**Background**

Wet benches, chemical cabinets and laboratories carry ultrapure water, acids and bases in 1/2 in PFA tube. Fitters need a flare union tee to split a line or join three tubes. They already own the heated tools that flare the tube ends. The tee hangs in its tubes, with nothing else to carry it.

**Goals**

- Three equal ports, two in line and one at 90°.
- Work at 13.1 bar up to 24 °C, 6.89 bar up to 93 °C and 2.76 bar up to 175 °C. Pass a 15 bar proof test at 20 °C.
- Seal with 1.5 N·m or less from a gloved hand, without tools, and allow retightening after the first heat cycle.
- Leave the passage no narrower than the tube's bore, with no step over 0.5 mm a side between the tube's bore and the fitting's.
- Factory cost of €15 or less, cleaned and bagged, at 20,000 tees a year.

**Constraints**

- Tube: 12.70 ±0.10 mm outside, 1.57 mm wall, 9.56 mm bore.
- Flare: a parallel sleeve 13.8 mm inside, 16.9 mm outside and 8 to 10 mm long, joined to the tube by a 45° shoulder.
- Liquids: ultrapure water, HF, HCl, sulphuric and nitric acid, ammonia solution and hydrogen peroxide. Splashes and fumes reach the outside.
- Purity of wetted surfaces to SEMI F57.
- Room: at most 55 mm from the centre to the outer end of any port, and 30 mm thick, because lines run close together.
- Mass: 100 g or less.

## Design

**What the flare already decides**

The tube arrives with a soft sleeve and a 45° shoulder. If I push the sleeve over a nose and press the shoulder onto a matching bevel, the tube wall is the gasket. An O-ring or a separate insert could also seal, but either adds three pieces to buy, clean and qualify, and another crevice in the liquid. With a €15 limit and a purity standard, I leave them out. The tee is then four pieces: one body and three identical nuts.

The liquids and the 175 °C settle the material. Metal contaminates the acids. Polypropylene is too soft at that temperature. PVDF is attacked by strong bases. PTFE resists everything listed but cannot be injection moulded. PFA resists the same liquids, can be moulded, and expands like the tube. Both pieces are PFA.

The nose is 13.8 mm across behind the bevel and 13.5 mm long. Its bevel runs down to 10.6 mm. The nose widens by 0.5° a side towards its root, so the sleeve grips harder the further it goes on; that grip is a second seal. A 10 mm sleeve ends 1.9 mm short of the body's shoulder, so the bevel always meets the tube first.

The three bores are 9.65 mm where they meet and open to 10.03 mm at the tips. That leaves a step of (10.03 − 9.56)/2 = 0.23 mm a side at the tube, and an end land of about 0.3 mm on the nose.

**Getting enough squeeze from a gloved hand**

The nut has to pass over the 16.9 mm flare, so its thread's minor diameter must be larger than that. A 3/4 in thread with 10 turns to the inch has a minor diameter of about 16.3 mm and will not pass. With 16 turns it is 17.3 mm, which clears the sleeve by only about 0.1 mm a side where the nose has stretched it. 3/4-20 UNEF gives about 17.7 mm and a pitch of 1.27 mm. I take that. Both pieces are drawn with plain 19.05 mm cylinders; the thread callout governs the flanks and their play.

Inside the nut, a 45° chamfer 0.7 mm wide presses on the outside of the tube's shoulder, directly opposite the bevel. At 1.24 N·m and a friction coefficient of 0.15, the thread takes 9.1 × 0.196 mm of lever and the ring 7.0 × 0.15/0.707 mm, 3.27 mm in all. The clamp force is 1,240/3.27 = 380 N. The ring's projected area is π(7.33² − 6.63²) = 31 mm², so the tube is pressed at about 12 MPa, eight times the proof pressure. At the seal, about 12 mm across, 15 bar pushes back with 113 mm² × 1.5 MPa = 170 N.

At the full 1.5 N·m the force is 460 N. The nose is most stressed on the bevel, where the ring's pressure ends at about 12.7 mm across: 460 N on π(6.37² − 5.01²) = 49 mm² is 9.4 MPa, about two thirds of PFA's yield stress at 20 °C. That is the push along the axis alone. The 45° bevel also squeezes the nose inwards, with a hoop force of about 460/(2π) = 73 N shared with the tube; the stress from it has yet to be worked out. At 1.9 N·m the axial stress would be 12 MPa, close to yield. This is one reason against a hexagon on the nut: a spanner would pass that torque without the fitter noticing.

Wings would make turning easier. At 40 mm across, 1.24 N·m needs 31 N from finger and thumb, but the room is 30 mm. Eight low ribs on a 25 mm barrel reach 27.2 mm and need 1,240/27.2 = 46 N. That is firm but possible with a glove.

The lead angle is 1.3° and the friction angle over 8°, so the thread holds itself. With the tube wall squeezed by 14%, the nut stops with its mouth 17.9 mm from the tee's centre and about 8.6 turns engaged. Another 1.9 mm, or 1.5 turns, remains before the ring would reach the bare bevel. That travel is there for retightening.

**Arms and junction**

The body's thread runs from 14.5 to 30 mm from the centre. Neighbouring nuts, clamped, stay about 9 mm apart at the inside corners. The run is 17 mm across and the branch 16.5 mm. The small difference keeps the seam between them one closed edge, which I can blend at 0.8 mm.

The thinnest full wall under pressure is that of the nose, 1.9 mm thick behind the bevel. At 13.1 bar its hoop stress is 1.31 × (6.9² + 5.0²)/(6.9² − 5.0²) = 4.2 MPa, and 4.8 MPa at proof. The bevel ahead of it is thinner, but the clamped tube backs it. The branch neck sees about 2.7 MPa at 13.1 bar.

**Moulding a costly resin**

The body could be milled from plate. The smallest block is 87 × 53 × 19 mm, about 190 g of PFA for a piece of about 38 g. At 20,000 a year that is some 3 t of chips, which the cost aim rules out. Both pieces are injection moulded.

The body's mould splits in the plane of the T, where the round arms release by themselves. Three core pins on slides form the bores, with 0.25° of draft. Each pin is 43.5 mm long, or 4.5 diameters, which keeps it stiff enough. One-piece sleeves on the same slides form the noses, so no parting line crosses a seal. The gate enters a 9 mm pad opposite the branch, level with the thread crests, where it can be trimmed flush.

The nut could be pulled off a fixed thread core, but that stretches its mouth by 1.35/17.7, nearly 8%, and the fit would depend on how well it recovers. I use an unscrewing core. The pocket behind the thread is 17.5 mm at its inner end, smaller than the thread's minor diameter, and the tube hole widens slightly towards the mouth. One core can therefore form thread, pocket, ring and hole on one axis and still back out. The ribs keep the nut from turning while it does. The outside parts where the rib crests end and has 0.5° of draft both ways.

PFA commonly shrinks 3 to 5%, so a trial shot has to give the figure before steel is cut. The tube hole is 13.2 mm with this in mind. If the tool were cut for 2% and the resin shrank 4%, the hole would come out at 12.9 mm and still pass the largest tube, 12.8 mm. The threads would miss their gauge.

Nothing is bought in except resin and bags.

**From press to bench**

Gates are trimmed, threads gauged, and noses and bores inspected. The pieces are washed, rinsed in ultrapure water and dried. The nuts are run loosely onto the body, samples are pressure-tested with flared tubes, and the tees are double-bagged. On site the fitter takes a nut off and slides it on the tube before flaring, because it cannot go on afterwards. The flare is then seated on the nose and the nut tightened.

**Check against the brief**

- Three equal ports, at 180° and 90°: met.
- Tube and flare: met. The hole clears the largest tube by 0.2 mm a side, and the pocket clears the flare by about 0.3 mm.
- Passage: met for the nominal tube, 9.65 mm at its narrowest against 9.56 mm, but missed for the largest, whose bore is 12.80 − 2 × 1.57 = 9.66 mm. An error of 1% in the shrinkage would use even the nominal margin up, so the core pins must be made thicker before release and moulded bores are to be measured. Step: met, 0.23 mm a side between the bores. In front of the nose's end land the flare leaves a groove about 0.5 mm deep, which holds a little liquid and has to be flushed.
- 13.1 bar at 24 °C and 15 bar proof at 20 °C: hoop stress is well under yield, but the ring formula does not cover the inside corners of the junction. To be tested.
- 6.89 bar at 93 °C and 2.76 bar at 175 °C: nose stress is 2.2 and 0.9 MPa. Creep and loss of clamp force are to be tested.
- Sealing by hand within 1.5 N·m: calculated at 1.24 N·m; to be tested with gloves, once the inward squeeze on the nose has been calculated.
- Retightening: met, 1.5 turns in hand.
- Centre to port end: met, 47.9 mm clamped and at most 50.7 mm with the nuts loose as packed. Thickness: met, 27.2 mm.
- Mass: met, 90 g.
- Chemicals: met by the choice of PFA. SEMI F57: to be tested on washed pieces.
- €15 at 20,000 a year: not costed. Moulding, one nut for all ports and no separate seals serve it, but moulds, resin, cleaning and bagging must be priced before release.

Some weak spots remain. PFA creeps, so the nuts must be retightened after the first heat cycle. Nothing but the fitter's hand limits the torque, and 1,900/27.2 = 70 N on the ribs already brings the nose close to yield. This stays open: the nut needs a device that limits torque, as flare and passage leave no room for a thicker nose wall. A scratched nose condemns the whole body, while a worn nut can be replaced without it, though the tube must then be cut and flared again.

design.py (build123d, millimetres) builds the pieces and their assembly, and ends with product, the parts list, where each made piece names the folder of its shop programs. Its other words: bodies: what moves as one, the first standing still; joints: a tree, each at 0 in the pose drawn; stops: copies that meet at the end of a range; order: each copy with the way it comes from, and how far; show: about six seconds of the product at work; stands: false if it is held, hung or bolted down; comes_out: pulls right out; part_of: the larger machine; yearly: how many are made in a year; spec: the ratings, loads, sizes and flows of such a product.

FILE: design.py
"""PFA equal flare union tee for 1/2 in tube: one body and three nuts."""
from math import radians, tan

from build123d import *


THREAD_D, PITCH = 19.05, 1.27  # 3/4-20 UNEF; plain in pieces and moulds, without flanks or their play
RUN_OUT = 0.8  # chamfer at a thread's end
DRAFT = 0.5
SLOPE = tan(radians(DRAFT))

# Body: lengths run from the centre of the tee
RUN_D, BRANCH_D, BLEND_R = 17, 16.5, 0.8
NECK_TO, THREAD_FROM = 13, 14.5  # between them the thread runs out into the neck
THREAD_TO = 30  # the shoulder under the nut
PAD_D = 9  # gate pad opposite the branch
PAD_DROP = 9.5
NOSE_D, NOSE_TO = 13.8, 43.5  # takes the flare of 1/2 in tube, 12.7 x 1.57
TIP_D = 10.6  # small end of the 45 degree sealing bevel, which runs almost down to the bore
NOSE_R = 1  # blends at the bevel and at the nose's root
BORE_D = 9.65  # at the centre, where the bores are narrowest
BORE_DRAFT = 0.25  # slight, so that little liquid lingers where the tube meets the tip

# Nut: lengths run from its threaded mouth
NUT_D, NUT_L, EDGE_R = 25, 30, 1.5
RIBS, RIB_D, RIB_W = 8, 27.2, 5.6
RIB_FROM, RIB_TO = 2.8, 24.2  # the crest; both ends slope at 45 degrees
RIB_R = 0.5
LEAD_IN = 0.4  # chamfer at both mouths
NUT_THREAD_TO = 18
POCKET_D, POCKET_TO, POCKET_R = 17.5, 25.5, 1  # keeps the flare on the nose
HOLE_D = 13.2  # at its narrowest; slides on 1/2 in tube, 12.7 +-0.1
RING = 0.7  # the chamfer that clamps the tube on the nose's bevel
RING_D = HOLE_D + 2 * (NUT_L - LEAD_IN - POCKET_TO - RING) * SLOPE  # where the hole meets the ring

# With no tube, a nut is home when its ring lies on the bevel; a tube, squeezed by 14%, stops it 1.5 turns sooner
HOME = NOSE_TO - (RING_D - TIP_D) / 2 - RING - POCKET_TO
PORTS = {"right": 90, "branch": 0, "left": -90}  # degrees from upright
BACKED_OFF = {"right": 278, "branch": 1350, "left": 1205}  # degrees that each nut is unscrewed from home
CENTRE = Pos(0, 0, RIB_D / 2)
ON_END = (Align.CENTER, Align.CENTER, Align.MIN)


def corners(sketch, *points):
    return [sketch.vertices().sort_by_distance(p)[0] for p in points]


def port_end():
    """Thread, shoulder and nose of one port, along z."""
    bevel_from = NOSE_TO - (NOSE_D - TIP_D) / 2
    bevel = (NOSE_D / 2, bevel_from)
    root = (NOSE_D / 2 + (bevel_from - THREAD_TO) * SLOPE, THREAD_TO)
    major, minor, neck = THREAD_D / 2, THREAD_D / 2 - RUN_OUT, BRANCH_D / 2
    with BuildPart() as end:
        with BuildSketch(Plane.XZ) as section:
            Polygon((0, NECK_TO), (neck, NECK_TO), (major, THREAD_FROM),
                    (major, THREAD_TO - RUN_OUT), (minor, THREAD_TO), root, bevel,
                    (TIP_D / 2, NOSE_TO), (0, NOSE_TO), align=None)
            fillet(corners(section, root, bevel), NOSE_R)
        revolve(axis=Axis.Z)
    return end.part


def port_bore():
    """The passage from the centre to one tip, along z."""
    return Solid.make_cone(BORE_D / 2, BORE_D / 2 + NOSE_TO * tan(radians(BORE_DRAFT)), NOSE_TO)


def make_body():
    with BuildPart() as body:
        # Run and branch, blended where they meet
        Cylinder(RUN_D / 2, 2 * THREAD_FROM, rotation=(0, 90, 0))
        Cylinder(BRANCH_D / 2, THREAD_FROM, align=ON_END)
        fillet(body.edges(Select.NEW), BLEND_R)
        # Gate pad
        with BuildSketch(Plane.XY.offset(-PAD_DROP)):
            Circle(PAD_D / 2)
        extrude(amount=PAD_DROP)
        # Three equal ports
        with Locations(*[Rot(0, angle, 0) for angle in PORTS.values()]):
            add(port_end())
            add(port_bore(), mode=Mode.SUBTRACT)
    return body.part


def grip_rib():
    """One rib on +x; its foot sinks into the nut's barrel."""
    foot = (NUT_D + THREAD_D) / 4
    crest = RIB_D / 2
    with BuildPart() as rib:
        with BuildSketch(Plane.XY.offset(RIB_TO)) as section:
            Circle(crest)
            with Locations((foot, 0)):
                Rectangle(crest, RIB_W, align=(Align.MIN, Align.CENTER), mode=Mode.INTERSECT)
            fillet(corners(section, (crest, RIB_W / 2), (crest, -RIB_W / 2)), RIB_R)
        extrude(amount=RIB_TO, both=True, taper=DRAFT)
        # Bevelled ends
        with BuildSketch(Plane.YZ):
            Polygon((crest - RIB_FROM, 0), (crest + 1, RIB_FROM + 1), (crest + 1, RIB_TO - 1),
                    (crest - RIB_FROM, RIB_TO + RIB_FROM), align=None)
        revolve(axis=Axis.Z, mode=Mode.INTERSECT)
    return rib.part


def make_nut():
    mouth_edge = (NUT_D / 2 - RIB_TO * SLOPE, 0)
    end_edge = (NUT_D / 2 - (NUT_L - RIB_TO) * SLOPE, NUT_L)
    pocket_start = (POCKET_D / 2 + (POCKET_TO - NUT_THREAD_TO) * SLOPE, NUT_THREAD_TO + RUN_OUT)
    pocket_end = (POCKET_D / 2, POCKET_TO)
    with BuildPart() as nut:
        # Barrel, drafted both ways from where the rib crests end
        with BuildSketch(Plane.XZ) as outside:
            Polygon((0, 0), mouth_edge, (NUT_D / 2, RIB_TO), end_edge, (0, NUT_L), align=None)
            fillet(corners(outside, mouth_edge, end_edge), EDGE_R)
        revolve(axis=Axis.Z)
        with PolarLocations(0, RIBS):
            add(grip_rib())
        # Thread, flare pocket, clamping ring and tube hole
        with BuildSketch(Plane.XZ) as inside:
            Polygon((0, 0), (THREAD_D / 2 + LEAD_IN, 0), (THREAD_D / 2, LEAD_IN), (THREAD_D / 2, NUT_THREAD_TO),
                    pocket_start, pocket_end, (RING_D / 2 + RING, POCKET_TO), (RING_D / 2, POCKET_TO + RING),
                    (HOLE_D / 2, NUT_L - LEAD_IN), (HOLE_D / 2 + LEAD_IN, NUT_L), (0, NUT_L), align=None)
            fillet(corners(inside, pocket_end), POCKET_R)
        revolve(axis=Axis.Z, mode=Mode.SUBTRACT)
    return nut.part


def nut_place(port):
    turn = BACKED_OFF[port]
    return CENTRE * Rot(0, PORTS[port], 0) * Pos(0, 0, HOME + turn / 360 * PITCH) * Rot(0, 0, turn)


def along(port, length=1, start=Pos()):
    """The point that lies so far along a port's axis."""
    return [round(v, 3) for v in (start * Rot(0, PORTS[port], 0) * Pos(0, 0, length)).position]


if __name__ == "__main__":
    body, nut = make_body(), make_nut()
    assembly = Compound(children=[
        CENTRE * body,  # Body-1
        nut_place("right") * nut,  # Nut-1
        nut_place("branch") * nut,  # Nut-2
        nut_place("left") * nut,  # Nut-3
    ])

NUTS = {"right": "Nut-1", "branch": "Nut-2", "left": "Nut-3"}
OFF_THREAD = round((THREAD_TO - HOME) / PITCH * 360)  # degrees from home
BAR_AT_C = {24: 13.1, 93: 6.89, 175: 2.76}  # working pressure up to each temperature
BAR = BAR_AT_C[24]
TORQUE = 1.24  # N m, the least to which a nut is tightened on its tube
THREAD = {"d": THREAD_D, "pitch": PITCH}
BODY_THREADS = [{"male": True, **THREAD, "from": along(p, THREAD_FROM), "to": along(p, THREAD_TO)} for p in PORTS]
NUT_THREADS = [{"male": False, **THREAD, "from": [0, 0, 0], "to": [0, 0, NUT_THREAD_TO]}]
PFA = {"material": "PFA", "finish": "translucent white plastic"}

product = {
    "name": "PFA flare union tee, 1/2 in",
    "yearly": 20000,
    "pieces": {"Body": {"folder": "body", **PFA, "threads": BODY_THREADS},
               "Nut": {"folder": "nut", **PFA, "threads": NUT_THREADS}},
    "bodies": {"tee": ["Body-1"], **{f"{p} nut": [NUTS[p]] for p in PORTS}},
    # Only the friction of its self-locking thread holds a nut
    "joints": [{"name": p, "type": "screw", "on": "tee", "moves": f"{p} nut", "at": along(p, THREAD_TO, CENTRE),
                "axis": along(p), "pitch": PITCH, "range": [-turn, OFF_THREAD - turn], "comes_out": True}
               for p, turn in BACKED_OFF.items()],
    # As sold; in use the fitter's flared tube lies between ring and bevel, and stops and seals there
    "stops": [{"joint": p, "at": -turn, "between": [NUTS[p], "Body-1"]} for p, turn in BACKED_OFF.items()],
    # The nuts are screwed on by hand, not pushed
    "order": [{"put": ["Body-1"]}, *[{"put": [NUTS[p]], "from": along(p), "travel": NUT_L} for p in PORTS]],
    "show": [{"move": {p: OFF_THREAD - turn for p, turn in BACKED_OFF.items()}, "seconds": 2.5},
             {"move": {p: -turn for p, turn in BACKED_OFF.items()}, "seconds": 2.5},
             {"move": {p: 0 for p in PORTS}, "seconds": 1}],
    "stands": False,  # it hangs in its tubes
    "part_of": "high-purity chemical line",
    "spec": {
        "mates": [["Body-1", "flare 1/2, 3/4-20 UNEF", along(p, NOSE_TO, CENTRE), along(p)] for p in PORTS],
        "wetted": ["Body-1"],
        "meets": ["ultrapure water", "HF", "HCl", "H2SO4", "HNO3", "NH4OH", "H2O2"],
        "bar": BAR,
        "bar_at_c": BAR_AT_C,
        "range_c": [-40, max(BAR_AT_C)],
        "grams": 90,
        "loads": [{"in": "Body-1", "bar": BAR}, *[{"joint": p, "newton_metres": TORQUE} for p in PORTS]],
        "flows": [{"of": "ultrapure water", "bar": BAR, "in": along("left", NOSE_TO - 1, CENTRE),
                   "out": along(p, NOSE_TO - 1, CENTRE), "bore": BORE_D} for p in ("right", "branch")],
    },
}
